**Background**

We import toys and sell them to large retail chains, which reopen the price every year. They want a small folding camera quadcopter: a drone that a twelve-year-old carries to the park, unfolds, flies from a phone and folds again. We need 100,000 a year.

**Goals**

- Hover for nine minutes on a charge, at 3.7 V and about 13 W.
- Full thrust of at least 1.4 times the weight, for light wind.
- A 720p camera that aims anywhere from level to straight down and keeps its aim in flight. It may be set before take-off.
- Video by Wi-Fi, and on a standard micro SD card that comes out without tools.
- A flat battery is exchanged without tools. It charges by itself from a 5 V USB Micro-B lead within four hours, and its cell can't be reached without breaking it open.
- The pilot can tell nose from tail at a glance in daylight.
- Owners replace broken propellers. A propeller for the wrong rotor must not go on.

**Constraints**

- Folded, at most 140 mm long, 80 mm wide and 50 mm high, for a coat pocket.
- At most 120 g ready to fly.
- An open arm survives a hand that forces it forward or back with 12 N at the rotor, and a landing that puts 12 N upward under one rotor.
- A blocked rotor stops all drives within half a second. One button on the drone cuts the motors even if the electronics hang.
- Dry use indoors and in calm weather, 0 to 40 °C, with household dust.
- Cost ex works at most 20 US dollars, without the phone or USB lead.
- The maker is a plastics moulder with a hand assembly line. The tooling budget allows side slides in one mould only, and much of the staff is seasonal, so joints must find their own place.

The designer's answer:

**Thirteen watts decide the rotors**

Nine minutes at 13 W is 1.95 Wh. A 750 mAh lithium polymer cell holds 2.8 Wh, so hovering uses 70% of it. I budget 105 g. Adding up the groups gives 108 g: body 43, four arms with motors 28, four rotors 8, camera 2, battery 27. Each rotor must therefore lift 27 g.

Brushless motors need a three-phase controller each, which the 20 dollars won't carry, so I take brushed coreless motors, 7 x 20 mm. Small propellers could sit straight on their shafts, but for the same lift the power put into the air grows as the diameter shrinks: 55 mm instead of 99 mm needs 1.8 times as much. A 99 mm propeller driven directly fails too. It needs about 1.9 mN m, and at 0.55 mN m per ampere that is 3.5 A, or 3.5² x 0.55 ohm = 6.7 W of heat in each motor.

A 4:1 gear settles it. At 85% efficiency, 1.1 A gives 1.1 x 0.55 x 4 x 0.85 = 2.1 mN m against the 1.9 needed. At 1.8 A it gives 3.4 against a peak of 3.1. I estimate 8,500 rpm in hover and 11,000 flat out. Lift goes with speed squared, so 27 g becomes about 45 g. I count on 44 g, or 176 g in all.

An upright motor with a spur gear would hang well below the arm, exposed to knocks. I lay the motor inside the arm, which is 9.4 mm wide and 10.2 mm deep. A nine-tooth nylon pinion drives a 36-tooth acetal crown gear above it. Thrust and tooth force both lift the gear, so its hub runs against the upper of two oiled bronze bushes. Ball bearings would cost more for a thrust of 0.43 N. The 1.48 mm steel shaft is knurled where the gear and the propeller's adapter press on.

**Four arms beside one waist**

The propellers sweep over the body, so they must stand above its 38.5 mm back. Their hubs end at 45 mm. If one pair of arms folded over the other, it would have to rise by an arm's depth, to 55 mm, and break the 50 mm limit. So all arms lie at one height and fold toward each other. The folded rotor shafts stand 18.0 mm apart, which leaves about 1.4 mm between pods of 16.4 mm with small nibs at their tips. A lug of the waist stands between them. Over the pods the drone is 69 mm wide.

The price is paid at the propellers. Being level with each other, they can't all lie fore and aft, and must be parked aslant. Folding blades would cure that, but they turn four mouldings into eight blades with hubs and pins, all to be balanced. I drew one-piece polypropylene propellers to save that work, but their overhang, reported below, breaks the 80 mm limit, so folding blades must replace them before release. Folded width, balance and thrust must then be tested.

Each arm turns on a 4.2 mm post, half on the lower body and half on the lid, drawn together by one screw. A friction hinge would slacken with wear, so a sprung 3 mm ball drops into a 45° dimple under the arm, 4.7 mm from the post's axis. At 10 N it holds 47 mN m, while rotor torque and the arm's weight ask for about 7. The arm meets its stop 0.3 mm before the ball is fully home, so it is held without play.

A hand pushing a front arm forward with 12 N at 32.8 mm is a hard case. The end of the body's wall is close to the post and only 1.25 mm thick, so I add a heel on the arm's root, 7.7 mm behind the post's axis. If it took everything, it would see 12 x 32.8 / 7.7 = 51 N on about 1 x 3.9 mm, or 13 MPa. ABS yields at about 40 MPa, so the heel stands that.

**A battery that is its own charger**

A fixed cell would save a case and two contacts, but a flat battery must be exchangeable. The cell goes into a welded ABS pack, 28.2 mm wide, which slides in from the tail. The charge board sits behind it, with the USB socket in the pack's back. A linear charger at 0.28 A is slow but cheap, and 750 / 280 = 2.7 hours plus the tail of the charge is about three. One rounded corner passes a rib in the bay, so an upside-down pack stops short of the contacts.

The latch is a tongue of the case floor, 14 x 1.3 mm. Lifting its barb by 0.8 mm takes about 4.6 N on the pad and strains the ABS by 0.9%.

**Camera and controls**

A motorised mount would add a drive, and the aim may be set on the ground. The housing therefore tilts by hand on two trunnions, and O-rings squeezed by a fifth hold it. The video board lies in the chin, with its card socket facing a slot in the right side.

The flight board lies on the battery bay's roof. The controller reads each motor's current from a shunt and holds it to 2 A, where a blocked motor would draw about 6, and all stop after 0.2 s at that limit. The power button works a hardware latch that opens the main switch, so it doesn't depend on the controller.

**What the moulds ask**

At 100,000 a year nearly every plastic piece is moulded: ABS for the body, arms and cases, acetal for crown gears and adapters, clear polycarbonate for the light covers. All the body's side openings (two light windows, the card slot and the battery's mouth) go into the lower body, so that only this mould needs slides. Everything else pulls straight. Arms split at the motor's axis, which opens every seat to the mould. Outer skins get 1° of draft or more, most ribs 0.6°, and walls are mostly 1.1 mm. The white nose trim is a moulding of its own and marks the front without paint.

**Putting it together**

Bushes, pinions and gears are pressed first. The motor is laid on silicone adhesive in the lower arm half, the shaft goes in, and two screws close the arm. The adapter is then pressed on while a pin through the foot backs the shaft.

Into the lower body go the video board, camera, lights, contacts, bay roof and flight board, all from above. Springs, balls and arms follow, and the leads are plugged in, two to each motor with a slack loop in the body. The lid closes everything with the four hinge screws, and taking these out opens it again for service. Propellers follow, with one screw each, and the pack slides in last. The propellers' sockets differ, with two flats for clockwise and four for anticlockwise.

**Check against the brief**

- Nine minutes at 13 W: met on paper, with 70% of the cell; to be tested.
- Thrust: 176 / 108 = 1.6 times the weight by calculation, where 1.4 is asked; to be tested.
- Mass: met, 105 g budgeted and 108 g added up, against 120 g.
- Folded length and height: met, 125 and 45 mm, with 140 and 50 mm allowed.
- Folded width: missed. It is 69 mm over the pods but about 143 mm over the parked propellers. As drawn, they must be unscrewed for a narrow pocket.
- Camera: 0 to 90°, met. Its hold in flight is to be tested.
- Wi-Fi video: to be tested. Card without tools: met, a push springs it 3.6 mm out of the wall.
- Battery exchange without tools and closed cell: met. Charging takes about three of the four hours by calculation.
- Nose from tail: the white trim serves this by day; to be judged in flight. Both lights are alike, so they don't help at dusk.
- Propeller change by the owner: met, one screw holds each.
- Wrong propeller: to be tested. A wrong adapter is only about 0.3 mm too wide for the socket, and the screw might force it in. If it does, the two drives must be made to differ more. The line must still press the right adapter on each arm.
- 12 N on an arm or foot: to be tested. Only the front heel is worked out. The rear arms have no heel and a longer lever, 12 x 37.0 = 444 mN m, so their stops, and all hinges under the upward landing load, must be calculated before release.
- Blocked rotor 0.2 s, within the half second, and the independent button: met by design; to be tested.
- Temperature and dust: to be tested. The motors cool only through three slots in each arm, and bushes and hinges are unsealed.
- Side slides in one mould: met.
- Joints that find their place: pegs, posts and lips do this, but 34 screws remain a lot of handwork.
- Cost: not costed. Parts, moulding and handwork must be added up against the 20 dollars before release. Brushed motors, bronze bushes and hand tilt serve it; the folding blades will add to it.

design.py (build123d, millimetres) builds the pieces and their assembly, and ends with product, the parts list, where each made piece names the folder of its shop programs. Its other words: bodies: what moves as one, the first standing still; joins: how the copies of a body hold; joints: a tree, each at 0 in the pose drawn; after: joints that move first; holds_by: the pair that keeps a setting, or hand, or load; stops: copies that meet at the end of a range; couples: gears, screws, belts and cables; followers: pushed along until they touch; springs: their two ends; cables: drawn only; order: each copy with the way it comes from, and how far; show: about six seconds of the product at work; comes_out: pulls right out; limbs: a latch, tab or flap that bends as part of its piece; yearly: how many are made in a year; spec: the ratings, loads, sizes and flows of such a product; drives: what moves each axis; balances: it walks, flies, swims or balances. Part 1 of 2:

FILE: design.py
"""Folding camera quadcopter, 105 g: four geared coreless motors in arms that fold against the waist."""

import math
from functools import cache

from build123d import *


# Outlines are lists of corners (x, y, radius). Those of the body give the right half, from nose to tail.
WALL, RIB, INSIDE_R = 1.1, 0.9, 0.4
DRAFT, SKIN_DRAFT, RIB_DRAFT = 1, 2, 0.6
BELLY, SHELF, RIM, LEDGE, CROWN = 5.8, 19.8, 30.2, 31.4, 38.5  # heights above the floor
CROWN_ACROSS, CROWN_ALONG = 90, 600  # radii of the back
WAIST = 18.2

# Screws: diameter, length, pilot hole, clearance hole
HINGE_SCREW = (1.7, 10, 1.35, 1.9)
BODY_SCREW = (1.4, 5, 1.1, 1.6)
ARM_SCREW = (1.2, 6, 1.0, 1.4)
PROP_SCREW = (1.2, 5, 1.0, 1.4)
BOSS_D, PILOT_DEPTH, CONTACT_PILOT_DEPTH = 3.2, 4.8, 5.5

# Top shell
SHELL = [(5.6, 39.2, 1.5), (8.6, 44.8, 0.9), (10.4, 44.2, 0.9), (18, -9, 1), (25.5, -19.3, 2), (25.5, -59.7, 2), (0, -63.3, 75)]
FACETS = [(24, 60, 0), (24, -46.8, 20), (18.2, -58.4, 10), (5, -70.4, 0)]
FACET_SLOPE, SHELL_EDGE = 18, 0.5
BUTTON_Y, BUTTON_R, BUTTON_SLIT, BUTTON_NECK, BUTTON_ROOT, BUTTON_DISH = 14.6, 3.3, 0.8, 4.5, 20.2, 2.7
BUTTON_THIN, PLUNGER_Y, PLUNGER_D, BUTTON_GAP = 0.9, 12.6, 1.8, 0.25
SHELL_SCREWS, SHELL_PEG, PEG_D, PEG_PLAY = [(12.2, 16), (14.9, -4.5)], (8.3, 38), 1.8, 0.2

# Nose trim and nose panel
NOSE = [(0, 63.2, 88), (19, 60.6, 7), (23.8, 26.5, 18)]
PANEL = [(4.3, 47.6, 1.5), (8.9, 55.4, 1.8), (13.6, 53.2, 4), (16.4, 32.8, 3), (13.1, 25.7, 0)]
TRIM_TIP, TRIM_SINK, TRIM_EDGE, PANEL_EDGE, DECK_EDGE, SEAM_GAP = (15.75, 8, 0.3), 0.6, 0.8, 0.4, 0.3, 0.1
PANEL_BACK, DECK_OPENING, LEDGE_END = 23.5, 8.3, -8.8
LUG = [(WAIST, 8.6, 4), (21, 6.3, 1.8), (21, 2.8, 1.8), (WAIST, 0.4, 4)]  # parts the folded pods
DECK = [(0, 63.35, 88), (19.15, 60.75, 7.1), (23.95, 26.5, 18), (21, 19.9, 0.5), (WAIST, 16.6, 0.5), *LUG,
        (WAIST, LEDGE_END, 0), (DECK_OPENING, LEDGE_END, 1), (DECK_OPENING, PANEL_BACK - SEAM_GAP, 0)]
SHOULDER = [(17, 57.7, 0), (21.1, 57.6, 1.2), (21.7, 55.6, 0.8), (26, 52.4, 15), (29.6, 48.2, 1.5), (29.6, 41, 1.5), (22, 39.2, 0), (17, 39.2, 0)]
SHOULDER_RIDGE, SHOULDER_FALL = ((21.4, 47.1, 33.4), (29.4, 45.2, 32.6)), (9, 11)
TRIM_PEGS = [(0, 53.5), (19.3, 28), (-19.3, 28)]

# Lower body
WALLS = [(0, 62.8, 88), (18.5, 60.3, 5), (21.4, 55.7, 3), (26, 52.3, 15), (29.5, 48, 2), (29.5, 41.6, 2), (WAIST, 39.6, 2.2), *LUG,
         (WAIST, -34, 0.5), (23.8, -35.2, 2.5), (25.9, -40.5, 4), (25, -45.5, 4), (22.4, -49.2, 3), (18, -58.2, 8), (14.8, -60.8, 3), (0, -62.8, 88)]
TAIL_PAD, TAIL_PAD_TOP = [(11.5, -61.9, 0), (16.5, -61.1, 2.6), (17.8, -57.5, 0), (11.5, -57.5, 0)], 28.5
TUB, TUB_DRAFT, BELLY_R, TUB_WALL = [(15.4, 57, 6), (17.8, 42, 40), (17.8, -57, 5)], 6, 3, 1.2
KEEL = [(-70, BELLY, 0), (44, BELLY, 45), (62, 13, 0), (62, RIM, 0), (-70, RIM, 0)]  # the belly from the side
RIM_WALL, SHELF_THICK, SHELF_BEVEL = 1.25, 2, 30
FLOOR, LIP_X = BELLY + TUB_WALL, WAIST - RIM_WALL - 0.1
VENTS, VENT_PITCH, VENT, VENT_Y = 6, 3, (16, 1.3), 26.5
MOUTH_X, ROOF_RIB_X, ROOF_RIB_YS = 14.35, 14.9, (0, -14, -28, -43)  # the ribs stand back from the battery's way
RAIL, RAIL_TOP = [(14.2, 10.5, 0), (14.2, -44, 0), (14.75, -50, 0), (14.75, -58, 0), (20, -58, 0), (20, 10.5, 0)], 9.8  # guides the battery, behind a lead-in

# Arms. An arm's own frame has its origin under the rotor, x outward and y toward the nose on the right side.
ENDS, SIDES = ("front", "rear"), (1, -1)
ROTOR = {"front": (56.3, 52), "rear": (55.8, -50.5)}
SWEEP = {"front": 13, "rear": -9.5}
HINGE = {"front": (24, 46.2), "rear": (20, -41)}
SEAM, ARM_HALF = 25, 5.1
ARM_SIDE, ARM_EDGE, POD_R = 4.7, 0.6, 8.2
BEAM = {"front": [(0, ARM_SIDE, 0), (-31.2, ARM_SIDE, 1), (-32.6, 6.2, 2), (-37, 4, 3.6), (-39.4, -ARM_SIDE, 2.8), (0, -ARM_SIDE, 0)],
        "rear": [(0, ARM_SIDE, 0), (-28.5, ARM_SIDE, 12), (-35.6, 8.8, 3.5), (-41.8, 6.3, 4), (-41.2, -3.2, 3.2), (-28.5, -ARM_SIDE, 20), (0, -ARM_SIDE, 0)]}
BULGE, BULGE_R, NIB_ANGLE, NIB = (-7.5, 4.15), 2.35, {"front": 11, "rear": -19}, (0.5, 1.6)
SLOT_X, SLOT_PITCH, SLOT_W, SLOT_L, SLOT_EDGE = {"front": -18.3, "rear": -17.9}, 4.8, 1.8, {"front": 4.8, "rear": 6}, 0.2
CAP = [(7.6, 29.5), (7.5, 30.9), (6.3, 30.9), (6.2, 31.6), (5.6, 31.6), (5.2, 31.3), (2.9, 31.3), (2.6, 32)]  # radius, height
CAP_ROOM = [(6.6, 28), (6.5, 29.8), (5.2, 29.8), (5, 30.3), (3.2, 30.3), (3.1, 28)]
FOOT_D, FOOT_TIP, FOOT_ROOM, FOOT_SOLE, ANVIL_HOLE = 6.4, 4.2, 3, 2, 1.9
SADDLE_CRUSH, MOTOR_PLAY, BACK_SADDLE_X = 0.08, 0.2, -27.1
GLUE_BED_X, GLUE_BED, GLUE_GAP = -21.4, 2.4, 0.2
SADDLE_XS, SPIGOT, HEAD_SEAT, HEAD_HOLE = (-11, -15.7), (2.3, 0.6), 22, 2.4
POST_D, POST_TOP, HINGE_PLAY, COLLAR = 4.2, 22.4, 0.2, (6.5, 1.2)
LEAD_Y, LEAD_WINDOW = {"front": -1.5, "rear": 1.4}, (3, 1.2)
BALL_D, DETENT_R, DETENT_HEADING = 3, 4.7, {"front": -118, "rear": -14}  # the detent's ball, and its place from the hinge
DIMPLE, DIMPLE_PAST = (3, 0.8), 0.3  # a cone of 45 degrees; the arm meets its stop this far before the ball is home
SPRING_D, SPRING_WIRE, SPRING_COILS, SPRING_FITTED, SPRING_FREE = 2.9, 0.5, 6, 5.8, 7.1
WELL_D, WELL_WALL = 3.2, 1  # holds spring and ball
HEEL = [(-37, -3, 0), (-41, -3, 0.2), (-41, -1.2, 0.6), (-37, 0, 0)]  # on a front arm's root, under its leads
HEEL_TOP, HEEL_STOP_XS = SEAM - LEAD_WINDOW[1], (-41.1, -39.9)  # and where along the open arm it meets a step of the waist's wall
BRACE = (11, 1.4, -42)  # length, width and heading of the rib that ties a front shoulder to the camera's niche
WALL_END = {"front": 37.5, "rear": -32.5}

# Drive
MOTOR_D, MOTOR_L, MOTOR_X, MOTOR_SHAFT = 7, 20, -8.8, (1, 3.9)
MODULE, PINION_TEETH, CROWN_TEETH, PRESSURE, SHIFT, ADDENDUM, BACKLASH = 0.3, 9, 36, 20, 0.25, 0.85, 0.1
RATIO = CROWN_TEETH / PINION_TEETH
PINION_X, PINION_L, PINION_BORE, KNURL = -8.1, 3.2, 0.99, (1.08, 12)
TEETH_IN, TEETH_OUT, GEAR_FACE, GEAR_THICK, GEAR_HUB = 5.3, 6.1, 26.85, 1, 3.4
BUSH = (1.5, 4, 2)  # ISO 2795
BUSH_ZS, END_PLAY, BUSH_CRUSH = (19.6, 28.2), (0.15, 0.07), 0.08
SHAFT_D, SHAFT_NECK, SHAFT_ZS = 1.48, 1.4, (19, 32.2, 36.2)
ADAPTER_D, ADAPTER_ZS = 4.2, (32.3, 37.3, 41.3)
DRIVE = {"A": (3.4, 2.6, 2), "B": (3.8, 3, 4)}  # diameter, across flats, flats: neither propeller goes on the other's adapter

# Propeller A: radius, leading edge, trailing edge, blade angle, thickness
BLADE = [(0, 3.5, 3.5, 0, 1.5), (4, 4.05, 4.9, 10, 1.5), (8, 4.45, 7, 15.5, 1.45), (12, 4.6, 8.9, 17, 1.35), (16, 4.6, 9.75, 16.6, 1.25),
         (20, 4.5, 9.5, 15.7, 1.2), (24, 4.3, 8.65, 14.8, 1.15), (28, 4.1, 7.6, 13.9, 1.1), (32, 3.85, 6.6, 13.1, 1.05), (36, 3.6, 5.75, 12.3, 1),
         (40, 3.4, 5.05, 11.5, 0.95), (44, 3.2, 4.4, 10.8, 0.9), (48, 3, 3.8, 10.2, 0.9), (52, 2.8, 3.2, 9.6, 0.9)]
PROP_R, TIP_R, HUB, HUB_OVAL, HUB_HOLE = 49.5, 2.8, (12.2, 7.4, 2.2), (9.6, 3.4), 2.8
BLADE_Z, BLADE_EDGE, CAMBER, HUB_ZS, STEM_D, SCREW_SEAT = 42.3, 0.5, 0.04, (41, 44.3, 45), 5.6, 42.4
PROP_ANGLE = {("front", 1): 122, ("front", -1): 55, ("rear", 1): 47, ("rear", -1): 135}
PARK_ANGLE = (36.5, 25.5)  # of propellers B and A when the arms are folded

# Camera
CAMERA, CAMERA_BOX, CAMERA_R, BEZEL = (0, 50.5, 12), (16, 12, 6), 2.5, (9.2, 7.8)
TRUNNION_D, TRUNNION_END, THRUST_FACE, O_RING = 4, 10.8, 8.2, (4, 1)
SENSOR, LENS, SENSOR_BACK, CAMERA_PEG = (8.5, 3), (7, 6.4), -2, (5.9, 3.7, 1.2)
NICHE_X, NICHE_BACK, NICHE_FRONT, RIBBON_W, TILT = 9, 42.3, 59.6, 13, 90
KEEPER_SCREW, THUMB_TAB = (11.9, 45.3), (1.2, 8.1, 4)

# Lights, the same in nose and tail
LIGHT_Z, LIGHT_WINDOW, LIGHT_FLANGE, LIGHT_SEAT, LIGHT_FACE = 25.5, (19, 4.6), (22, 7, 1), 59.95, 61.8
LIGHT_BOARD, PCB, BOARD_R, LED_X, LIGHT_PAD_X = (27, 9), 0.8, 1, 6.2, 1
LIGHT_BACK = LIGHT_SEAT - LIGHT_FLANGE[2] - PCB

# Battery and its bay
CASE_W, CASE_FRONT, CASE_BACK, CASE_ZS, CASE_WALL, CASE_SOLE = 28.2, 7.2, -61, (7.1, 17.4, 18.4), 1, 1.3
CELL, CELL_Y = (25, 43, 8.5), -18.4  # pouch 852540 with its protection board
KEY_R, KEY_RIB = 6, (12.45, 5.5, 1.5)  # one round corner passes a rib of the bay; upside down, the pack stops short of the contacts
LATCH_W, LATCH_ROOT, LATCH_TIP, BARB_Y, BARB, PAD_Y = 14, -40, -58.8, -52, (6, 2.6, 0.9), -57.7
LATCH_TRAVEL, LATCH_PLAY, PAD_HIGH = 2.3, 0.25, 2.5
GUARD, GUARD_HIGH = (8.4, 9.8, -60.1, -56.6), 3.2  # ribs beside the pad keep the floor off it
SILL_X, SILL_END = 8, -56.3  # the belly behind the barb
CHARGE_BOARD, CHARGE_Y, CHARGE_Z, CHARGE_LEDGE = (25.6, 18.2), -50.7, 11.2, (10.8, 5.5)
CHARGE_LAMP, CHARGE_LAMP_D, CHARGE_PADS = (0, -53), 1.2, [(x, -43.4) for x in (8.4, -8.4, 6.4)]  # cell plus, minus, thermistor
USB_SOCKET, USB_MOUTH, USB_OUT, USB_NOTCH = (7.5, 5, 2.5), (6.9, 1.85, 3.5), 0.7, 8.4  # USB Micro-B receptacle
BEAD = (0.5, 0.35, 0.06)  # width, height and tip of the energy director of an ultrasonic weld
POLE_X, PLATE, PLATE_WINDOW = 4.5, (6.8, 8.8, 0.4), 5.6  # the window takes a contact with its play and the pack's
BAY_WALL, BAY_TOP, BAY_X, BAY_ENDS = (10, 11.6), 18.7, 16.2, (13.9, -55.4)
BAY_SCREWS, CONTACT_SCREW = [(12.2, 12), (16.4, -51.5)], (POLE_X, 12)
CONTACT, CONTACT_R, CONTACT_END, CONTACT_LEGS = (3.4, 0.3), 0.6, 20.2, (7.8, 1)
CONTACT_LEAN, CONTACT_TOE, CONTACT_PRESS = 11, 45, 0.8

# Boards
FLIGHT_BOARD, FLIGHT_Y, FLIGHT_Z, FLIGHT_SCREWS = (28, 58), -3, 23.4, [(11.2, 6.5), (11.2, -12.5)]
VIDEO_BOARD, VIDEO_Y, VIDEO_Z, VIDEO_POST = (30.8, 26), 27.5, 12, (12, 10.6)
CARD_SOCKET, CARD, CARD_ASIDE = (13.85, 15.95, 1.7), (11.2, 14.2, 1.1), 0.4  # push-push, and its room for a micro SD card 11 x 15 x 1
CARD_MOUTH_X, CARD_Y, CARD_Z = 14.9, 26.9, VIDEO_Z - 0.9  # the card locks 0.4 inside the wall, and springs out 3.6 proud of it
CARD_SLOT = [(2.4, 5, 2), (4.6, 1, 0.5), (6, 1, 0.5), (6, -1, 0.5), (4.4, -1, 0.5), (2.8, -2.4, 1.5)]  # half of it, with a notch for the finger
MOTOR_SOCKET, LIGHT_SOCKET, VIDEO_SOCKET = (5.9, 7.6, 4.8), (4.25, 5.5, 3.5), (6.75, 5.5, 3.5)  # JST PH 2.0, PicoBlade 1.25
SUPPLY_SOCKET, SUPPLY_PITCH, SUPPLY_PLUG_OUT = (5.9, 8.5, 4.8), 2.5, 7  # Nano-Fit 2.5
MOTOR_SOCKET_X, LIGHT_SOCKET_X, VIDEO_SOCKET_X, SUPPLY_SOCKET_X = 10.1, 3.95, -2.7, -2.7
SWITCH_Y, SWITCH, SWITCH_H, SWITCH_STEM, SWITCH_TRAVEL = 13.2, (4.5, 3), 7, 2.5, 0.2
BAROMETER, FOAM, FOAM_R = (-10.6, -7.4), (6, 5, 4), 0.6
ANTENNA_PAD = (4.4, -7.6)
VIDEO_PADS = [(-12.6, VIDEO_Y + k * 2) for k in (-2, -1, 0, 1)]
ANTENNA, ANTENNA_Y, ANTENNA_JACK, RIBBON_SOCKET_Y = (3, 20), 51.5, (4.5, 18.5, VIDEO_Z + 3.9), 40
PH_PITCH, PICO_PITCH, PLUG_OUT = 2, 1.25, 1.8

# Leads: diameters, and their ways as two coordinates and a heading
LEAD_D = {"supply": 1.3, "motor": 0.8, "signal": 0.6, "charge": 0.5, "coaxial": 0.8, "ribbon": 0.2}
LEAD_IN_ARM = {"front": [(MOTOR_X - MOTOR_L, LEAD_Y["front"], 180), (-38.5, LEAD_Y["front"], 180)],
               "rear": [(MOTOR_X - MOTOR_L, 0, 180), (-36.9, 0.3, 175), (-41, 0.8, 180)]}
LEAD_LOOP = {"front": [(15.4, 46.5, 90), (12.4, 49.5, 180), (9.4, 46.5, 270)], "rear": [(10.8, -48, 270), (7.8, -51, 180), (4.8, -48, 90)]}
RIBBON_LOOP = [(42.3, 19.2, 180), (41.2, 17.6, 270), (41.2, 15, 270), (RIBBON_SOCKET_Y, VIDEO_Z + 1.8, 180)]
SUPPLY_RUN_X, CHARGE_RUN_X = (3.2, 0.8), (11.7, -11.7, 11.1)


def tan(degrees):
    return math.tan(math.radians(degrees))


def turned(point, degrees, about=(0, 0)):
    c, s = math.cos(math.radians(degrees)), math.sin(math.radians(degrees))
    x, y = point[0] - about[0], point[1] - about[1]
    return (about[0] + c * x - s * y, about[1] + s * x + c * y)


def flipped(corners, x=1, y=1):
    return [(x * c[0], y * c[1], *c[2:]) for c in corners]


def both(half):
    """The whole outline from its right half."""
    return half + flipped([c for c in half[::-1] if c[0]], -1)


def pairs(*places):
    return [(side * x, y) for x, y in places for side in SIDES]


def box(x0, x1, y0, y1, r=0):
    return [(x0, y0, r), (x1, y0, r), (x1, y1, r), (x0, y1, r)]


def centred(w, h, r=0, at=(0, 0)):
    return box(at[0] - w / 2, at[0] + w / 2, at[1] - h / 2, at[1] + h / 2, r)


def turns(corners):
    """Each corner with its radius and the directions of the sides that come and go."""
    points = [Vector(c[0], c[1]) for c in corners]
    return [(b, c[2], (b - a).normalized(), (d - b).normalized()) for a, b, d, c in zip(points[-1:] + points, points, points[1:] + points[:1], corners)]


def inset(corners, by):
    """The outline moved inward."""
    hand = math.copysign(1, sum(a[0] * b[1] - a[1] * b[0] for a, b in zip(corners, corners[1:] + corners[:1])))
    moved = []
    for point, r, come, go in turns(corners):
        point += Vector(0, 0, hand).cross(come + go) * by / (1 + come.dot(go))
        moved.append((point.X, point.Y, r and max(r - by * math.copysign(1, hand * come.cross(go).Z), 0.15)))
    return moved


def outline(corners, plane=Plane.XY):
    """A sketch of straight sides and rounded corners."""
    runs = []
    for point, r, come, go in turns(corners):
        half = math.acos(come.dot(go)) / 2
        runs.append((point - come * r * math.tan(half), point + (go - come).normalized() * r * (1 / math.cos(half) - 1), point + go * r * math.tan(half)))
    with BuildSketch(plane) as sketch:
        with BuildLine():
            for (start, middle, end), after in zip(runs, runs[1:] + runs[:1]):
                if start != end:
                    ThreePointArc(start, middle, end)
                Line(end, after[0])
        make_face()
    return sketch.sketch


def prism(corners, z0, z1, draft=DRAFT, mode=Mode.ADD, plane=Plane.XY):
    """A drafted pad or pocket: the outline lies at z0 and narrows toward z1."""
    loft([outline(corners, plane.offset(z0)), outline(inset(corners, abs(z1 - z0) * tan(draft)), plane.offset(z1))], ruled=True, mode=mode)


def boss(places, d, z0, z1, draft=RIB_DRAFT, mode=Mode.ADD):
    """Drafted bosses or cored holes: d across at z0, narrowing toward z1."""
    radii = (d / 2, d / 2 - abs(z1 - z0) * tan(draft))[::1 if z1 > z0 else -1]
    with Locations(*[(x, y, (z0 + z1) / 2) for x, y in places]):
        if draft:
            Cone(*radii, abs(z1 - z0), mode=mode)
        else:
            Cylinder(d / 2, abs(z1 - z0), mode=mode)


def hole(places, d, z0, z1, draft=0):
    boss(places, d, z0, z1, draft, Mode.SUBTRACT)


def pocket(corners, z0, z1, draft=DRAFT, plane=Plane.XY):
    prism(corners, z0, z1, draft, Mode.SUBTRACT, plane)


def turn(profile, mode=Mode.ADD):
    """Revolves a list of (radius, z) or (radius, z, corner radius) about Z."""
    revolve(outline([(*p, 0)[:3] for p in profile], Plane.XZ), Axis.Z, mode=mode)


def melt_layer(wall):
    """How thick an energy director spreads over a wall."""
    width, high, tip = BEAD
    return (width + tip) / 2 * high / wall


def energy_director(plan, wall, z, way, gaps=()):
    """The ridge of an ultrasonic weld, drawn as moulded. The rim stands back from the seam z by the layer that the ridge melts into."""
    width, high, tip = BEAD
    foot = z - way * melt_layer(wall)
    slope = math.degrees(math.atan2((width - tip) / 2, high))
    with BuildPart() as melt:
        prism(inset(plan, -0.05), foot, z, 0)
        pocket(inset(plan, wall + 0.01), foot, z, 0)
    with BuildPart() as ridge:
        prism(inset(plan, (wall - width) / 2), foot, foot + way * high, slope)
        pocket(inset(plan, (wall + width) / 2), foot, foot + way * high, -slope)
        for gap in gaps:
            pocket(gap, foot, foot + way * high, 0)
    add(melt.part, mode=Mode.SUBTRACT)
    add(ridge.part)


def edges_at(part, z):
    return [e for e in part.edges() if all(abs((e @ t).Z - z) < 1e-4 for t in (0, 0.3, 1))]


def in_arm(end, point):
    """A point of the product, in the right arm's frame."""
    return turned((point[0] - ROTOR[end][0], point[1] - ROTOR[end][1]), -SWEEP[end])


def from_arm(end, point):
    x, y = turned(point, SWEEP[end])
    return (x + ROTOR[end][0], y + ROTOR[end][1])


def fold_angle(end):
    """How far the right arm turns until its pod meets the waist."""
    x, y = ROTOR[end][0] - HINGE[end][0], ROTOR[end][1] - HINGE[end][1]
    folded = math.acos((WAIST - (SEAM - SHELF) * tan(DRAFT) + POD_R - HINGE[end][0]) / math.hypot(x, y))
    return math.degrees(math.copysign(folded, -y) - math.atan2(y, x))


def ball_place(end, degrees=0):
    """The right arm's detent ball, or a point so many degrees on about the hinge."""
    return turned((HINGE[end][0] + DETENT_R, HINGE[end][1]), DETENT_HEADING[end] + degrees, HINGE[end])


def dimple_places(end):
    """In the right arm's frame: open and folded."""
    past = math.copysign(math.degrees(DIMPLE_PAST / DETENT_R), fold_angle(end))
    return [in_arm(end, ball_place(end, degrees)) for degrees in (past, -fold_angle(end) - past)]


BALLS = pairs(*map(ball_place, ENDS))
BALL_Z = SEAM - ARM_HALF + DIMPLE[0] / 2 - DIMPLE_PAST - BALL_D / 2 * math.sqrt(2)
WELL_FLOOR = BALL_Z - math.sqrt((BALL_D / 2) ** 2 - (SPRING_D / 2 - SPRING_WIRE) ** 2) - SPRING_FITTED


def crown_z(x, y):
    return CROWN - x * x / (2 * CROWN_ACROSS) - y * y / (2 * CROWN_ALONG)


@cache
def under_crown(depth):
    """All that lies more than depth under the doubly curved back."""
    x, y = 34, 72
    bow = lambda k, half, radius: (-1 if k else 1) * half * half / (2 * radius)
    back = Face.make_bezier_surface([[(i * x, k * y, CROWN - depth + bow(i, x, CROWN_ACROSS) + bow(k, y, CROWN_ALONG)) for k in (-1, 0, 1)] for i in (-1, 0, 1)])
    with BuildPart() as part:
        extrude(back, RIM - BELLY, dir=(0, 0, -1))
    return part.part


def crown_edges(part):
    return max(part.faces(), key=lambda f: f.area * f.normal_at().Z).outer_wire().edges()


# ---------------------------------------------------------------- body

def shell_plan(wall, z0=RIM):
    prism(inset(both(SHELL[2:] if wall else SHELL), wall - (RIM - z0) * tan(SKIN_DRAFT)), z0, CROWN + 1, SKIN_DRAFT)


def shell_facets(wall, z0=RIM):
    prism(inset(both(FACETS), wall - (RIM - z0) * tan(FACET_SLOPE)), z0, CROWN + 2, FACET_SLOPE, Mode.INTERSECT)


def button_slit():
    with BuildSketch(Plane.XY.offset(CROWN - 3)) as sketch:
        neck = BUTTON_ROOT - BUTTON_Y - BUTTON_SLIT / 2
        for grow, mode in ((BUTTON_SLIT, Mode.ADD), (0, Mode.SUBTRACT)):
            with Locations((0, BUTTON_Y)):
                Circle(BUTTON_R + grow, mode=mode)
                Rectangle(BUTTON_NECK + 2 * grow, neck, align=(Align.CENTER, Align.MIN), mode=mode)
        with Locations(*pairs(((BUTTON_NECK + BUTTON_SLIT) / 2, BUTTON_Y + neck))):
            Circle(BUTTON_SLIT / 2)
    return sketch.sketch


PLUNGER_Z = FLIGHT_Z + PCB + SWITCH_H + BUTTON_GAP


def make_top_shell():
    with BuildPart() as room:
        shell_plan(WALL, RIM - 0.5)
        shell_facets(WALL, RIM - 0.5)
        prism(centred(40, 30, at=(0, PANEL_BACK - SEAM_GAP + 15)), RIM - 0.5, CROWN + 1, 0)  # the spine lies on the nose panel
        add(under_crown(WALL), mode=Mode.INTERSECT)
        fillet(crown_edges(room), INSIDE_R)
        for side in SIDES:  # inner skirts on the lower body's rim, and ribs over the tail light
            pocket(flipped(box(LIP_X - 0.2, WAIST - 0.3, WALL_END["rear"] - 1, LEDGE_END + 0.2), side), CROWN, RIM, RIB_DRAFT)
            pocket(flipped(box(7, 8, -LIGHT_FACE - 1, 1.5 - LIGHT_BACK), side), CROWN, RIM, RIB_DRAFT)
        hole(pairs(HINGE["rear"]), POST_D + 0.2, CROWN, RIM, RIB_DRAFT)  # the rear posts, with ribs that their arms bear on
        for place in pairs(HINGE["rear"]):
            pocket(centred(WALL, COLLAR[0] + 2, at=place), CROWN, RIM, RIB_DRAFT)
        hole(pairs(*SHELL_SCREWS), BOSS_D + 0.2, CROWN, LEDGE, RIB_DRAFT)
    with BuildPart() as thin:  # the button's tongue is thinner than the wall
        prism(centred(BUTTON_NECK + BUTTON_SLIT, BUTTON_ROOT - BUTTON_Y - 1.5, at=(0, (BUTTON_ROOT + BUTTON_Y + 1.5) / 2)), LEDGE, CROWN, 0)
        add(under_crown(BUTTON_THIN), mode=Mode.INTERSECT)
    with BuildPart() as part:
        shell_plan(0)
        add(under_crown(0), mode=Mode.INTERSECT)
        fillet(crown_edges(part), SHELL_EDGE)
        shell_facets(0)
        add(room.part, mode=Mode.SUBTRACT)
        pocket(box(-20, 20, LEDGE_END - SEAM_GAP, 30), RIM - 1, LEDGE, 0)  # seat on the ledge
        add(thin.part, mode=Mode.SUBTRACT)
        extrude(button_slit(), 4, mode=Mode.SUBTRACT)
        hole([(0, BUTTON_Y)], 2 * BUTTON_DISH + 1, CROWN + 0.15, crown_z(0, BUTTON_Y) - 0.2, 45)
        boss([(0, PLUNGER_Y)], PLUNGER_D + 0.2, crown_z(0, PLUNGER_Y) - 0.7, PLUNGER_Z, DRAFT)
        peg_root = crown_z(*SHELL_PEG) - WALL
        boss(pairs(SHELL_PEG), PEG_D, peg_root + 0.4, peg_root - 2, 0)
        hinge_posts("rear", crown_z(*HINGE["rear"]) - WALL - 0.3)
        for x, y in SHELL_SCREWS:
            hole(pairs((x, y)), BODY_SCREW[2], LEDGE, crown_z(x, y) - WALL - 0.2, RIB_DRAFT)
        for side in SIDES:  # tabs that find the lower body's wall
            prism(flipped(box(LIP_X - WALL, LIP_X, -31, -27), side), crown_z(WAIST, 29) - 0.6, RIM - 1.2, RIB_DRAFT)
    return part.part


def hinge_posts(end, hole_top):
    """The upper halves of two hinge posts, with their pilot holes."""
    boss(pairs(HINGE[end]), POST_D + 0.1, RIM, POST_TOP + 0.4, RIB_DRAFT)
    boss(pairs(HINGE[end]), POST_D - 0.06, POST_TOP + 0.4, POST_TOP, 35)
    hole(pairs(HINGE[end]), HINGE_SCREW[2] + 0.06, POST_TOP, hole_top, RIB_DRAFT)


def trim_outline():
    return both(NOSE + [TRIM_TIP] + PANEL[::-1])


def make_nose_trim():
    with BuildPart() as room:
        prism(inset(trim_outline(), WALL), LEDGE, CROWN, SKIN_DRAFT)
        add(under_crown(TRIM_SINK + WALL), mode=Mode.INTERSECT)
    with BuildPart() as inner:  # the edge against the panel and the spine
        prism(both([(30, 70, 0), (30, TRIM_TIP[1] + 1, 0), (TRIM_TIP[0] - 0.15, TRIM_TIP[1] + 1, 0)] + PANEL[::-1]), LEDGE, CROWN, SKIN_DRAFT)
    with BuildPart() as part:
        prism(both(NOSE + [(TRIM_TIP[0] - 2.3, TRIM_TIP[1] - 5.3, 2)]), LEDGE, CROWN, SKIN_DRAFT)
        add(under_crown(TRIM_SINK), mode=Mode.INTERSECT)
        fillet(crown_edges(part), TRIM_EDGE)
        add(inner.part, mode=Mode.INTERSECT)
        add(room.part, mode=Mode.SUBTRACT)
        for peg in TRIM_PEGS:
            boss([peg], PEG_D, crown_z(*peg) - TRIM_SINK - 0.6, RIM + 0.1, 0)
    return part.part


HUMP = inset(both(PANEL + [(PANEL[-1][0] + 0.2, PANEL_BACK - SEAM_GAP, 0)]), SEAM_GAP)


def make_nose_panel():
    with BuildPart() as shoulder:
        prism(SHOULDER, RIM, CROWN, SKIN_DRAFT)
        ridge, way = Vector(SHOULDER_RIDGE[0]), (Vector(SHOULDER_RIDGE[1]) - Vector(SHOULDER_RIDGE[0])).normalized()
        for fall in (SHOULDER_FALL[0], -SHOULDER_FALL[1]):
            split(bisect_by=Plane(ridge, z_dir=way.cross(Vector(0, 0, 1).cross(way)).rotate(Axis((0, 0, 0), way), -fall)), keep=Keep.BOTTOM)
        roof = [face for face in shoulder.faces() if face.normal_at().Z > 0.5]
        fillet([edge for face in roof for edge in face.edges() if sum(edge in other.edges() for other in roof) == 1], PANEL_EDGE)
        pocket(inset(both(NOSE + [TRIM_TIP]), -SEAM_GAP), CROWN + 1, LEDGE - 0.3, 0)
    with BuildPart() as raised:
        prism(HUMP, LEDGE - 0.5, CROWN, SKIN_DRAFT)
        add(under_crown(WALL), mode=Mode.INTERSECT)
        fillet(crown_edges(raised), PANEL_EDGE)
    with BuildPart() as room:
        prism(inset(HUMP, WALL), RIM, CROWN, SKIN_DRAFT)
        add(under_crown(2 * WALL), mode=Mode.INTERSECT)
        fillet(crown_edges(room), INSIDE_R)
    with BuildPart() as part:
        prism(both(DECK), RIM, LEDGE, SKIN_DRAFT)
        fillet(edges_at(part, LEDGE), DECK_EDGE)
        add(shoulder.part)
        add(shoulder.part.mirror(Plane.YZ))
        add(raised.part)
        add(room.part, mode=Mode.SUBTRACT)
        hinge_posts("front", RIM)
        for side in SIDES:  # lips that find the lower body's wall and stiffen the ledge
            prism(flipped(box(LIP_X - WALL, LIP_X, SHELL_SCREWS[1][1] + 2.5, WALL_END["front"] - 1), side), RIM, RIM - 2, RIB_DRAFT)
        hole(pairs(*SHELL_SCREWS), BODY_SCREW[3], RIM, LEDGE)
        hole(TRIM_PEGS, PEG_D + PEG_PLAY, RIM, LEDGE)
        hole(pairs(SHELL_PEG), PEG_D + PEG_PLAY, LEDGE, CROWN)
    return part.part


def tub_form(wall):
    """The belly, less a wall."""
    with BuildPart() as part:
        prism(inset(both(TUB), wall), SHELF, BELLY - 1, TUB_DRAFT)
        extrude(outline(inset(KEEL, wall), Plane.YZ), 30, both=True, mode=Mode.INTERSECT)
        under = [face for face in part.faces() if face.normal_at().Z < -0.5]
        fillet([edge for face in under for edge in face.edges() if sum(edge in other.edges() for other in under) == 1], BELLY_R - wall)
    return part.part


def hinge_gap(end):
    """Where the wall is left out for a right arm; its far side is the stop of the open arm."""
    if end == "front":
        stop = [from_arm(end, (x, ARM_SIDE - 0.06)) for x in (-22, -31)]
    else:
        (x0, y0, _), (x1, y1, _) = inset(BEAM[end], 0.06)[4:6]
        stop = [from_arm(end, (x1 + t * (x0 - x1), y1 + t * (y0 - y1))) for t in (-0.1, 0.7)]
    return [(15, WALL_END[end], 0), (stop[0][0], WALL_END[end], 0), (*stop[0], 0), (*stop[1], 0), (15, stop[1][1], 0)]


def heel_stop():
    """The step on which the waist's wall runs on to the heel of the open front right arm."""
    face = [from_arm("front", (x, HEEL[0][1])) for x in HEEL_STOP_XS]
    return [(x, y, 0) for x, y in face] + [(x, WALL_END["front"] - WALL, 0) for x, _ in face[::-1]]


def niche(grow=0):
    """The camera's niche, as wide as it is at the belly."""
    x = NICHE_X + (CAMERA[2] - BELLY + 1) * tan(DRAFT) + grow
    return box(-x, x, NICHE_BACK - grow, NICHE_FRONT + grow)


def trunnion_slot():
    """Seen along X: open upward, round under the trunnion."""
    r = (TRUNNION_D + HINGE_PLAY) / 2
    with BuildSketch(Plane.YZ) as sketch:
        with Locations(CAMERA[1:]):
            Circle(r)
            Trapezoid(2 * r, SHELF + 1 - CAMERA[2], 90 + DRAFT, align=(Align.CENTER, Align.MIN))
    return sketch.sketch


def light_window(y):
    return Plane((0, 0, LIGHT_Z), x_dir=(1, 0, 0), z_dir=(0, y, 0))


def stadium(w, h):
    return centred(w, h, h / 2 - 0.2)


CARD_PLANE = Plane((0, CARD_Y, CARD_Z), x_dir=(0, 1, 0), z_dir=(1, 0, 0))
VIDEO_POSTS = [(sx * VIDEO_POST[0], VIDEO_Y + sy * VIDEO_POST[1]) for sx, sy in ((1, -1), (-1, 1), (1, 1), (-1, -1))]
CONTACT_TOP = BAY_TOP - CONTACT[1]
LATCH_WINDOW = box(-BARB[0] / 2 - 0.5, BARB[0] / 2 + 0.5, BARB_Y - LATCH_PLAY, BARB_Y + BARB[1] + 1, 0.4)


def tub_room():
    """The inside of the belly, round its ribs and bosses."""
    with BuildPart() as ribs:
        prism(RAIL, BELLY, RAIL_TOP, RIB_DRAFT)
        for y in ROOF_RIB_YS:
            prism(box(ROOF_RIB_X, 20, y - 0.75, y + 0.75), BELLY, BAY_TOP, RIB_DRAFT)
        prism(box(7.8, 9.2, CASE_FRONT + 0.05, BAY_WALL[0] + 0.5), BELLY, BAY_TOP - 3, RIB_DRAFT)  # the battery's end stop
        boss([CONTACT_SCREW], BOSS_D + 0.6, BELLY, CONTACT_TOP)
        boss(BAY_SCREWS, BOSS_D + 0.7, BELLY, BAY_TOP)
        boss([KEEPER_SCREW], BOSS_D + 0.6, BELLY, SHELF + 1)
        prism(box(NICHE_X, KEEPER_SCREW[0], KEEPER_SCREW[1] - BOSS_D / 2, KEEPER_SCREW[1] + BOSS_D / 2), BELLY, SHELF + 1, RIB_DRAFT)  # joins it to the niche
        brace = centred(*BRACE[:2], at=(KEEPER_SCREW[0] + BRACE[0] / 2, KEEPER_SCREW[1]))
        prism([(*turned(c, BRACE[2], KEEPER_SCREW), 0) for c in brace], BELLY, SHELF + 1, RIB_DRAFT)
        mirror(about=Plane.YZ)
        prism(box(-20, 20, BAY_WALL[0] - 0.07, BAY_WALL[1] + 0.07), BELLY, BAY_TOP - 0.1, RIB_DRAFT)
        prism(box(KEY_RIB[0], 20, KEY_RIB[1], KEY_RIB[1] + KEY_RIB[2]), BELLY, BAY_TOP - 3, RIB_DRAFT)
        boss(VIDEO_POSTS, BOSS_D + 0.2, BELLY, VIDEO_Z)
        prism(niche(TUB_WALL), BELLY - 1, SHELF + 1)
    with BuildPart() as part:
        add(tub_form(TUB_WALL))
        add(ribs.part, mode=Mode.SUBTRACT)
    return part.part


def upper_tray():
    """The lower body from the shelf up: wall, hinge posts and the light boards' ribs."""
    with BuildPart() as hinges:  # gaps in the wall
        for end in ENDS:
            prism(inset(hinge_gap(end), -(RIM - SHELF) * tan(DRAFT)), RIM, SHELF)
        mirror(about=Plane.YZ)
    with BuildPart() as holders:
        x0, x1, y = LIGHT_FLANGE[0] / 2 + 0.5, LIGHT_BOARD[0] / 2 + 0.1, LIGHT_BACK - 0.1
        prism([(x0, y - 1.3, 0), (x1 + 1.3, y - 1.3, 0), (x1 + 1.3, y + 1.6, 0), (x1, y + 1.6, 0), (x1, y, 0), (x0, y, 0)], SHELF, LIGHT_Z + 1, RIB_DRAFT)
        prism(box(x0 + 0.2, x1 + 0.5, y - 0.5, y + 2.2), SHELF, LIGHT_Z - LIGHT_BOARD[1] / 2, 0)
        mirror(about=Plane.YZ)
        mirror(about=Plane.XZ)
        boss(pairs(*HINGE.values()), POST_D, SHELF, POST_TOP, 0)
        for side in SIDES:
            prism(flipped(heel_stop(), side), SHELF, HEEL_TOP, RIB_DRAFT)
    with BuildPart() as pad:
        prism(TAIL_PAD, SHELF, TAIL_PAD_TOP)
        prism(TAIL_PAD, SHELF, SHELF - 1, SHELF_BEVEL)
        mirror(about=Plane.YZ)
    with BuildPart() as part:
        prism(both(WALLS), SHELF, RIM)
        prism(both(WALLS), SHELF, SHELF - SHELF_THICK, SHELF_BEVEL)
        add(pad.part)
        pocket(inset(both(WALLS), RIM_WALL), RIM, SHELF, RIB_DRAFT)
        add(hinges.part, mode=Mode.SUBTRACT)
        add(holders.part)
    return part.part


# Openings in the side walls: outline, its plane, and how far out it begins and ends
SIDE_OPENINGS = {
    "nose light": (stadium(LIGHT_WINDOW[0] + 0.2, LIGHT_WINDOW[1] + 0.2), light_window(1), LIGHT_FACE + 1, LIGHT_SEAT - 0.5),
    "tail light": (stadium(LIGHT_WINDOW[0] + 0.2, LIGHT_WINDOW[1] + 0.2), light_window(-1), LIGHT_FACE + 1, LIGHT_SEAT - 0.5),
    "card slot": (both(CARD_SLOT), CARD_PLANE, WAIST + 1, CARD_MOUTH_X - 0.4),
    "bay mouth": (inset(box(-MOUTH_X, MOUTH_X, FLOOR - 0.02, BAY_TOP - 0.1), -0.1), Plane.XZ, LIGHT_FACE + 1, 0.6 - BARB_Y),
}


def make_lower_body():
    with BuildPart() as openings:  # for the camera and the battery
        prism(niche(), BELLY - 1, SHELF)
        extrude(trunnion_slot(), NICHE_X + TUB_WALL + 0.9, both=True)
        prism(centred(RIBBON_W + 1, 3, at=(0, NICHE_BACK - 0.5)), SHELF, CAMERA[2] + 0.5)
        boss(pairs(BAY_SCREWS[1]), BOSS_D + 1.2, SHELF, BAY_TOP, DRAFT)
        for side in SIDES:
            prism(centred(CONTACT[0] + 0.2, 3, at=(side * POLE_X, sum(BAY_WALL) / 2)), BAY_TOP, CONTACT_TOP, 0)
    with BuildPart() as holes:
        boss(pairs(*HINGE.values()), HINGE_SCREW[3], POST_TOP, SHELF - SHELF_THICK, 0)
        for places, top in ((pairs(KEEPER_SCREW), SHELF), (pairs(*BAY_SCREWS), BAY_TOP), (VIDEO_POSTS[:2], VIDEO_Z)):
            boss(places, BODY_SCREW[2] + 0.04, top, top - PILOT_DEPTH)
        boss(pairs(CONTACT_SCREW), BODY_SCREW[2] + 0.04, CONTACT_TOP, CONTACT_TOP - CONTACT_PILOT_DEPTH)
        boss(BALLS, WELL_D, SHELF, WELL_FLOOR)
        prism(LATCH_WINDOW, FLOOR, BELLY, 0)
        with BuildSketch(Plane.XY.offset(BELLY)):
            with Locations((0, VENT_Y)), GridLocations(0, VENT_PITCH, 1, VENTS):
                SlotOverall(*VENT)
        extrude(amount=TUB_WALL)
        for corners, plane, outer, inner in SIDE_OPENINGS.values():
            prism(corners, outer, inner, RIB_DRAFT, plane=plane)
    with BuildPart() as part:
        add(tub_form(0))
        boss(pairs(BAY_SCREWS[1]), BOSS_D + 2, BAY_TOP, BAY_TOP - PILOT_DEPTH - TUB_WALL, SKIN_DRAFT)
        boss(BALLS, WELL_D + 2 * WELL_WALL, SHELF, WELL_FLOOR - WALL, RIB_DRAFT)
        sill = [(BARB_Y, BELLY, 0), (SILL_END, BELLY, 0.6), (SILL_END, FLOOR, 0), (BARB_Y, FLOOR, 0)]
        extrude(outline(sill, Plane.YZ), SILL_X, both=True)
        add(upper_tray())
        add(tub_room(), mode=Mode.SUBTRACT)
        add(openings.part, mode=Mode.SUBTRACT)
        add(holes.part, mode=Mode.SUBTRACT)
    return part.part


FLIGHT_POSTS = pairs(*FLIGHT_SCREWS)
BAY_WINDOWS = [centred(18, 11, 3, (0, y)) for y in (-1, -18, -32, -46)]


def make_battery_bay():
    """The roof of the bay, which carries the flight board."""
    with BuildPart() as part:
        prism(both([(BAY_X, BAY_ENDS[0], 1.5), (BAY_X, BAY_ENDS[1], 3.5)]), BAY_TOP, SHELF - 0.1, 0)
        boss(pairs(BAY_SCREWS[1]), BOSS_D + 0.8, BAY_TOP, SHELF - 0.1, 0)
        boss(FLIGHT_POSTS, BOSS_D + 0.1, SHELF - 0.1, FLIGHT_Z)
        hole(FLIGHT_POSTS, BODY_SCREW[2] + 0.04, FLIGHT_Z, BAY_TOP, RIB_DRAFT)
        hole(pairs(*BAY_SCREWS), BODY_SCREW[3], BAY_TOP, SHELF)
        for window in BAY_WINDOWS + [centred(BOSS_D, 2 * BOSS_D, 1.2, (x, y + BOSS_D / 2)) for x, y in pairs(CONTACT_SCREW)]:
            pocket(window, SHELF, BAY_TOP, 0)
    return part.part


def make_light_cover():
    """A clear cup that fills the window."""
    depth = LIGHT_FACE - LIGHT_SEAT + LIGHT_FLANGE[2]
    with BuildPart() as part:
        prism(centred(*LIGHT_FLANGE[:2], 1.5), 0, LIGHT_FLANGE[2], 0)
        prism(stadium(*LIGHT_WINDOW), LIGHT_FLANGE[2], depth)
        with Locations((0, 0, depth - NOSE[0][2])):
            Cylinder(NOSE[0][2], 2 * LIGHT_FLANGE[1], rotation=(90, 0, 0), mode=Mode.INTERSECT)
        x = LIGHT_WINDOW[0] / 2 - 1.2
        pocket(centred(2 * x, LIGHT_WINDOW[1] - 2, 1), 0, LIGHT_FLANGE[2] + 0.3)
        pocket(box(-x - 0.1, x + 0.1, -LIGHT_FLANGE[1], 0), 0, LIGHT_FLANGE[2], 0)  # the lamps slide in from above
    return part.part


# ---------------------------------------------------------------- arms

BULGES = [(BULGE[0], side * BULGE[1]) for side in SIDES]
MOTOR_PLANE = Plane((MOTOR_X, 0, SEAM), x_dir=(0, 1, 0), z_dir=(1, 0, 0))


def arm_skin(end, way):
    """The outside of a right arm's upper (1) or lower (-1) half."""
    with BuildSketch() as plan:
        add(outline(BEAM[end]))
        Circle(POD_R)
        with Locations(*BULGES):
            Circle(BULGE_R)
        fillet([v for v in plan.vertices() if -12 < v.X < -4], 1)
    with BuildPart() as part:
        face = plan.sketch.face().moved(Location((0, 0, SEAM)))
        extrude(face if way > 0 else -face, ARM_HALF, taper=SKIN_DRAFT)
        fillet(edges_at(part, SEAM + way * ARM_HALF), ARM_EDGE)
        prism([(*turned(c, NIB_ANGLE[end]), 0.2) for c in box(POD_R - 0.8, POD_R + NIB[0], -NIB[1] / 2, NIB[1] / 2)], SEAM, SEAM + way * 3, SKIN_DRAFT)
    return part.part

def arm_room(end, way):
    """The inside of that half, round its screw bosses, motor saddles and hinge collar."""
    floor = SEAM + way * (ARM_HALF - WALL)
    with BuildPart() as part:
        prism(inset(BEAM[end], WALL), SEAM, floor)
        boss([(0, 0)], 2 * (POD_R - WALL), SEAM, floor, DRAFT)
        fillet(edges_at(part, floor), INSIDE_R)
        hole(BULGES, HEAD_HOLE + 2 * RIB + 0.1, floor, SEAM, RIB_DRAFT)
        for x in SADDLE_XS:
            pocket(centred(RIB, 4 * ARM_SIDE, at=(x, 0)), floor, SEAM + way, 0)
        if way > 0:  # the motor's back stop, and a last saddle that braces the wall where the open arm meets the body
            back = MOTOR_X - MOTOR_L - MOTOR_PLAY
            pocket(box(back - WALL, back, -2 * ARM_SIDE, 2 * ARM_SIDE), floor, floor - 1.6, 0)
            pocket(box(back, back + 2 * WALL, -2 * ARM_SIDE, 2 * ARM_SIDE), floor, SEAM + 0.8, 0)
        else:  # the saddle under that one, and a bed for the silicone adhesive that keeps the can from turning
            pocket(centred(RIB, 4 * ARM_SIDE, at=(BACK_SADDLE_X, 0)), floor, SEAM + way, 0)
            pocket(centred(GLUE_BED, 4 * ARM_SIDE, at=(GLUE_BED_X, 0)), floor, SEAM + 2 * way, 0)
            with BuildSketch(MOTOR_PLANE.offset(GLUE_BED_X - MOTOR_X)):
                Circle(MOTOR_D / 2 + GLUE_GAP)
                with Locations((0, MOTOR_D / 2 - 1.5)):
                    Rectangle(2 * MOTOR_D, MOTOR_D, mode=Mode.SUBTRACT)
            extrude(amount=GLUE_BED / 2, both=True)
        hole([in_arm(end, HINGE[end])], COLLAR[0], floor, floor - way * COLLAR[1])
        with BuildSketch(MOTOR_PLANE):
            Circle((MOTOR_D - SADDLE_CRUSH) / 2)
        extrude(amount=-MOTOR_L - MOTOR_PLAY)
    return part.part


def bush_seat(mouth, way):
    """Eight flats that the bush crushes, behind a lead-in."""
    with BuildSketch(Plane.XY.offset(mouth)) as sketch:
        RegularPolygon((BUSH[1] - BUSH_CRUSH) / 2, 8, major_radius=False)
    extrude(sketch.sketch, way * BUSH[2], mode=Mode.SUBTRACT)
    hole([(0, 0)], BUSH[1] + 0.4, mouth, mouth + way * 0.3, 45)


def lead_window(end):
    x = in_arm(end, HINGE[end])[0]
    return box(x - 9, x - 1, LEAD_Y[end] - LEAD_WINDOW[0] / 2, LEAD_Y[end] + LEAD_WINDOW[0] / 2)


@cache
def upper_arm(end):
    with BuildPart() as part:
        add(arm_skin(end, 1))
        turn([(0, CAP[0][1]), *CAP, (0, CAP[-1][1])])
        add(arm_room(end, 1), mode=Mode.SUBTRACT)
        boss([(0, 0)], 2 * CAP_ROOM[-1][0] + 0.2, SEAM + ARM_HALF, BUSH_ZS[1], DRAFT)
        turn(CAP_ROOM, Mode.SUBTRACT)
        bush_seat(BUSH_ZS[1], 1)
        hole([(0, 0)], BUSH[1] - 1, BUSH_ZS[1] + BUSH[2], CAP[-1][1] - 1)
        hole([(0, 0)], SHAFT_D + 0.5, BUSH_ZS[1], CAP[-1][1])
        with BuildSketch(Plane.XY.offset(SEAM + ARM_HALF)):
            with Locations((SLOT_X[end], 0)), GridLocations(SLOT_PITCH, 0, 3, 1):
                SlotOverall(SLOT_L[end], SLOT_W, rotation=90)
        extrude(amount=-WALL, mode=Mode.SUBTRACT)
        fillet([edge for edge in edges_at(part, SEAM + ARM_HALF) if edge in part.edges(Select.LAST)], SLOT_EDGE)
        boss(BULGES, SPIGOT[0], SEAM, SEAM - SPIGOT[1], 5)
        hole(BULGES, ARM_SCREW[2], SEAM - SPIGOT[1], SEAM + ARM_HALF - 1, RIB_DRAFT)
        hole([in_arm(end, HINGE[end])], POST_D + HINGE_PLAY + 0.1, SEAM, SEAM + ARM_HALF)
        pocket(lead_window(end), SEAM, SEAM + LEAD_WINDOW[1], 0)
    return part.part


@cache
def lower_arm(end):
    """With its foot, the detent's two dimples and, in front, a heel."""
    under = SEAM - ARM_HALF
    with BuildPart() as part:
        add(arm_skin(end, -1))
        turn([(0, 0), (FOOT_TIP / 2, 0, 0.7), (FOOT_D / 2, under - 1), (FOOT_D / 2 + 1, under), (0, under)])
        if end == "front":
            prism(HEEL, HEEL_TOP, under, RIB_DRAFT)
        add(arm_room(end, -1), mode=Mode.SUBTRACT)
        top = BUSH_ZS[0] + BUSH[2]
        boss([(0, 0)], BUSH[1] + 2.3, under + WALL, top, DRAFT)
        bush_seat(top, -1)
        hole([(0, 0)], FOOT_ROOM, BUSH_ZS[0], FOOT_SOLE, DRAFT)
        hole([(0, 0)], ANVIL_HOLE, FOOT_SOLE, 0)  # a pin of the press backs the shaft through it while the adapter goes on
        hole(BULGES, HEAD_HOLE, under, HEAD_SEAT)
        hole(BULGES, ARM_SCREW[3], HEAD_SEAT, SEAM)
        hole(BULGES, SPIGOT[0] + 0.1, SEAM, SEAM - SPIGOT[1], 5)
        hole([in_arm(end, HINGE[end])], POST_D + HINGE_PLAY, SEAM, under)
        hole([in_arm(end, HINGE[end])], POST_D + HINGE_PLAY + 0.6, under, under + 0.35, 45)
        pocket(lead_window(end), SEAM, SEAM - LEAD_WINDOW[1], 0)
        hole(dimple_places(end), DIMPLE[0], under, under + DIMPLE[1], 45)
        hole(dimple_places(end), DIMPLE[0] - 2 * DIMPLE[1], under + DIMPLE[1], under + WALL)
    return part.part


def other_hand(piece):
    with BuildPart() as part:
        add(piece)
        mirror(about=Plane.XZ, mode=Mode.REPLACE)
    return part.part


def make_front_right_upper_arm():
    return upper_arm("front")


def make_front_left_upper_arm():
    return other_hand(upper_arm("front"))


def make_rear_right_upper_arm():
    return upper_arm("rear")


def make_rear_left_upper_arm():
    return other_hand(upper_arm("rear"))


def make_front_right_lower_arm():
    return lower_arm("front")


def make_front_left_lower_arm():
    return other_hand(lower_arm("front"))


def make_rear_right_lower_arm():
    return lower_arm("rear")


def make_rear_left_lower_arm():
    return other_hand(lower_arm("rear"))


def make_detent_ball():
    with BuildPart() as part:
        Sphere(BALL_D / 2)
    return part.part


def make_detent_spring():
    with BuildPart() as part:
        boss([(0, 0)], SPRING_D, 0, SPRING_FITTED, 0)
        hole([(0, 0)], SPRING_D - 2 * SPRING_WIRE, 0, SPRING_FITTED)
    return part.part


# ---------------------------------------------------------------- drive

PITCH_R = MODULE * PINION_TEETH / 2
BASE_R = PITCH_R * math.cos(math.radians(PRESSURE))


def half_tooth(r):
    """Half the angle, in radians, that a pinion tooth takes up at radius r."""
    involute = lambda a: math.tan(a) - a
    at_pitch = (math.pi / 2 + 2 * SHIFT * tan(PRESSURE)) / PINION_TEETH
    return at_pitch + involute(math.radians(PRESSURE)) - involute(math.acos(min(BASE_R / r, 1)))


def make_pinion():
    root, tip = PITCH_R + MODULE * (SHIFT - 1.2), PITCH_R + MODULE * (SHIFT + ADDENDUM)
    at = lambda r, way, k: turned((r, 0), way * math.degrees(half_tooth(r)) + 360 * k / PINION_TEETH + 90)
    with BuildPart() as part:
        with BuildSketch():
            with BuildLine():
                for k in range(PINION_TEETH):
                    for way in SIDES:
                        Line(at(root, way, k), at(BASE_R, way, k))
                        ThreePointArc(*[at(r, way, k) for r in (BASE_R, (BASE_R + tip) / 2, tip)])
                    RadiusArc(at(tip, -1, k), at(tip, 1, k), -tip)
                    RadiusArc(at(root, 1, k), at(root, -1, k + 1), -root)
            make_face()
            Circle(PINION_BORE / 2, mode=Mode.SUBTRACT)
        extrude(amount=PINION_L)
        hole([(0, 0)], MOTOR_SHAFT[0] + 0.2, 0, 0.2, 45)
    return part.part


def crown_tooth(r):
    """The section of a crown gear's tooth at radius r: the rack that meshes with the pinion there."""
    rolls = r / RATIO
    slope = math.tan(math.acos(BASE_R / rolls))
    width = 2 * math.pi * r / CROWN_TEETH - 2 * rolls * half_tooth(rolls) - BACKLASH
    half = lambda z: width / 2 + (z - SEAM - rolls) * slope
    tip = SEAM + PITCH_R + MODULE * (SHIFT - ADDENDUM + 0.1)
    return outline([(-half(tip), tip, 0), (half(tip), tip, 0), (half(GEAR_FACE), GEAR_FACE, 0), (-half(GEAR_FACE), GEAR_FACE, 0)], Plane.YZ.offset(r))


HUB_ENDS = (BUSH_ZS[0] + BUSH[2] + END_PLAY[0], BUSH_ZS[1] - END_PLAY[1])


def make_crown_gear():
    """Lies over the pinion, so that thrust and tooth force both seat its hub on the upper bush."""
    with BuildPart() as tooth:
        loft([crown_tooth(r) for r in (TEETH_IN, TEETH_OUT)], ruled=True)
    with BuildPart() as part:
        boss([(0, 0)], 2 * TEETH_OUT + 0.3, GEAR_FACE, GEAR_FACE + GEAR_THICK, 0)
        boss([(0, 0)], GEAR_HUB, GEAR_FACE, HUB_ENDS[0])
        boss([(0, 0)], GEAR_HUB, GEAR_FACE + GEAR_THICK, HUB_ENDS[1], 0)
        with PolarLocations(0, CROWN_TEETH, 180 / CROWN_TEETH):
            add(tooth.part)
        with BuildSketch(Plane.XY.offset(GEAR_FACE)) as windows:  # four spokes
            Circle(TEETH_IN - 0.7)
            Circle(GEAR_HUB / 2 + 0.6, mode=Mode.SUBTRACT)
            with PolarLocations(0, 2, angular_range=180):
                Rectangle(2 * TEETH_OUT, 1.4, mode=Mode.SUBTRACT)
            fillet(windows.vertices(), 0.4)
        extrude(amount=GEAR_THICK, mode=Mode.SUBTRACT)
        hole([(0, 0)], SHAFT_D - 0.04, *HUB_ENDS)
        hole([(0, 0)], SHAFT_D + 0.3, HUB_ENDS[1], HUB_ENDS[1] - 0.3, 45)
    return part.part


def shaft_profile(d):
    (z0, z1, z2), r, neck = SHAFT_ZS, d / 2, SHAFT_NECK / 2
    return [(0, z0), (r - 0.2, z0), (r, z0 + 0.3), (r, z1 - 0.2), (neck, z1), (neck, z2 - 0.3), (neck - 0.2, z2), (0, z2)]


def make_rotor_shaft():
    """Knurled under the gear and, on its neck, under the adapter."""
    with BuildPart() as part:
        turn(shaft_profile(SHAFT_D))
    return part.part


def make_bush():
    with BuildPart() as part:
        Cylinder(BUSH[1] / 2, BUSH[2], align=(Align.CENTER, Align.CENTER, Align.MIN))
        chamfer(part.edges().filter_by(GeomType.CIRCLE), 0.2)
        hole([(0, 0)], BUSH[0] + 0.01, 0, BUSH[2])
    return part.part


def drive_flats(hand, play, z0, z1, mode):
    d, across, flats = DRIVE[hand]
    with BuildSketch(Plane.XY.offset(z0)) as sketch:
        Circle((d + play) / 2)
        for k in range(flats // 2):
            Rectangle(2 * d, across + play, rotation=90 * k, mode=Mode.INTERSECT)
    extrude(sketch.sketch, z1 - z0, taper=RIB_DRAFT, mode=mode)


def propeller_adapter(hand):
    """It is pressed on until the step in its bore meets the shaft's end."""
    z0, z1, z2 = ADAPTER_ZS
    with BuildPart() as part:
        boss([(0, 0)], ADAPTER_D, z1, z0, DRAFT)
        drive_flats(hand, 0, z1, z2 - 0.1, Mode.ADD)
        chamfer(edges_at(part, z2 - 0.1), 0.25)
        hole([(0, 0)], SHAFT_NECK - 0.06, z0, SHAFT_ZS[2])
        hole([(0, 0)], SHAFT_NECK + 0.3, z0, z0 + 0.3, 45)
        hole([(0, 0)], PROP_SCREW[2], z2, SHAFT_ZS[2])
    return part.part


def make_propeller_adapter():
    return propeller_adapter("A")


def make_propeller_adapter_b():
    return propeller_adapter("B")


def make_motor_can():
    with BuildPart() as part:
        boss([(0, 0)], MOTOR_D, -MOTOR_L, 0, 0)
        fillet(edges_at(part, 0), 0.3)
        boss([(0, 0)], 2.6, 0, 0.4, 0)
        hole([(0, 0)], MOTOR_SHAFT[0] + 0.04, 0.4, 1.5 - MOTOR_L)
    return part.part


def make_motor_shaft():
    with BuildPart() as part:
        boss([(0, 0)], MOTOR_SHAFT[0], 1.6 - MOTOR_L, MOTOR_SHAFT[1], 0)
        chamfer(edges_at(part, MOTOR_SHAFT[1]), 0.1)
        with BuildSketch(Plane.XY.offset(PINION_X - MOTOR_X + 0.3)):  # straight knurl under the pinion
            with PolarLocations(0, KNURL[1] // 4, angular_range=90):
                RegularPolygon(KNURL[0] / 2, 4)
        extrude(amount=PINION_L - 0.8)
    return part.part


# ---------------------------------------------------------------- propellers

def camber_line(row, way):
    """Four control points (y, z, half thickness) across a blade, in rising y; way is the blade's side of the hub."""
    r, lead, trail, angle, thick = row
    chord, points = lead + trail, []
    for k, full in enumerate((0, 1.7, 0.9, 0) if r else (0, 1.3, 1.3, 0)):
        y = k * chord / 3 - lead
        points.append((way * y, BLADE_Z - y * tan(angle) + (4 / 3 * CAMBER * chord if full else 0), (BLADE_EDGE + (thick - BLADE_EDGE) * full) / 2))
    return points[::way]


BLADE_ROWS = [(row, -1) for row in BLADE[:0:-1]] + [(row, 1) for row in BLADE]


def blade_section(row, way):
    points = camber_line(row, way)
    upper, lower = ([(y, z + up * t) for y, z, t in points] for up in SIDES)
    with BuildSketch(Plane.YZ.offset(way * row[0])) as sketch:
        with BuildLine():
            Bezier(*upper)
            Line(upper[-1], lower[-1])
            Bezier(*lower[::-1])
            Line(lower[0], upper[0])
        make_face()
    return sketch.sketch
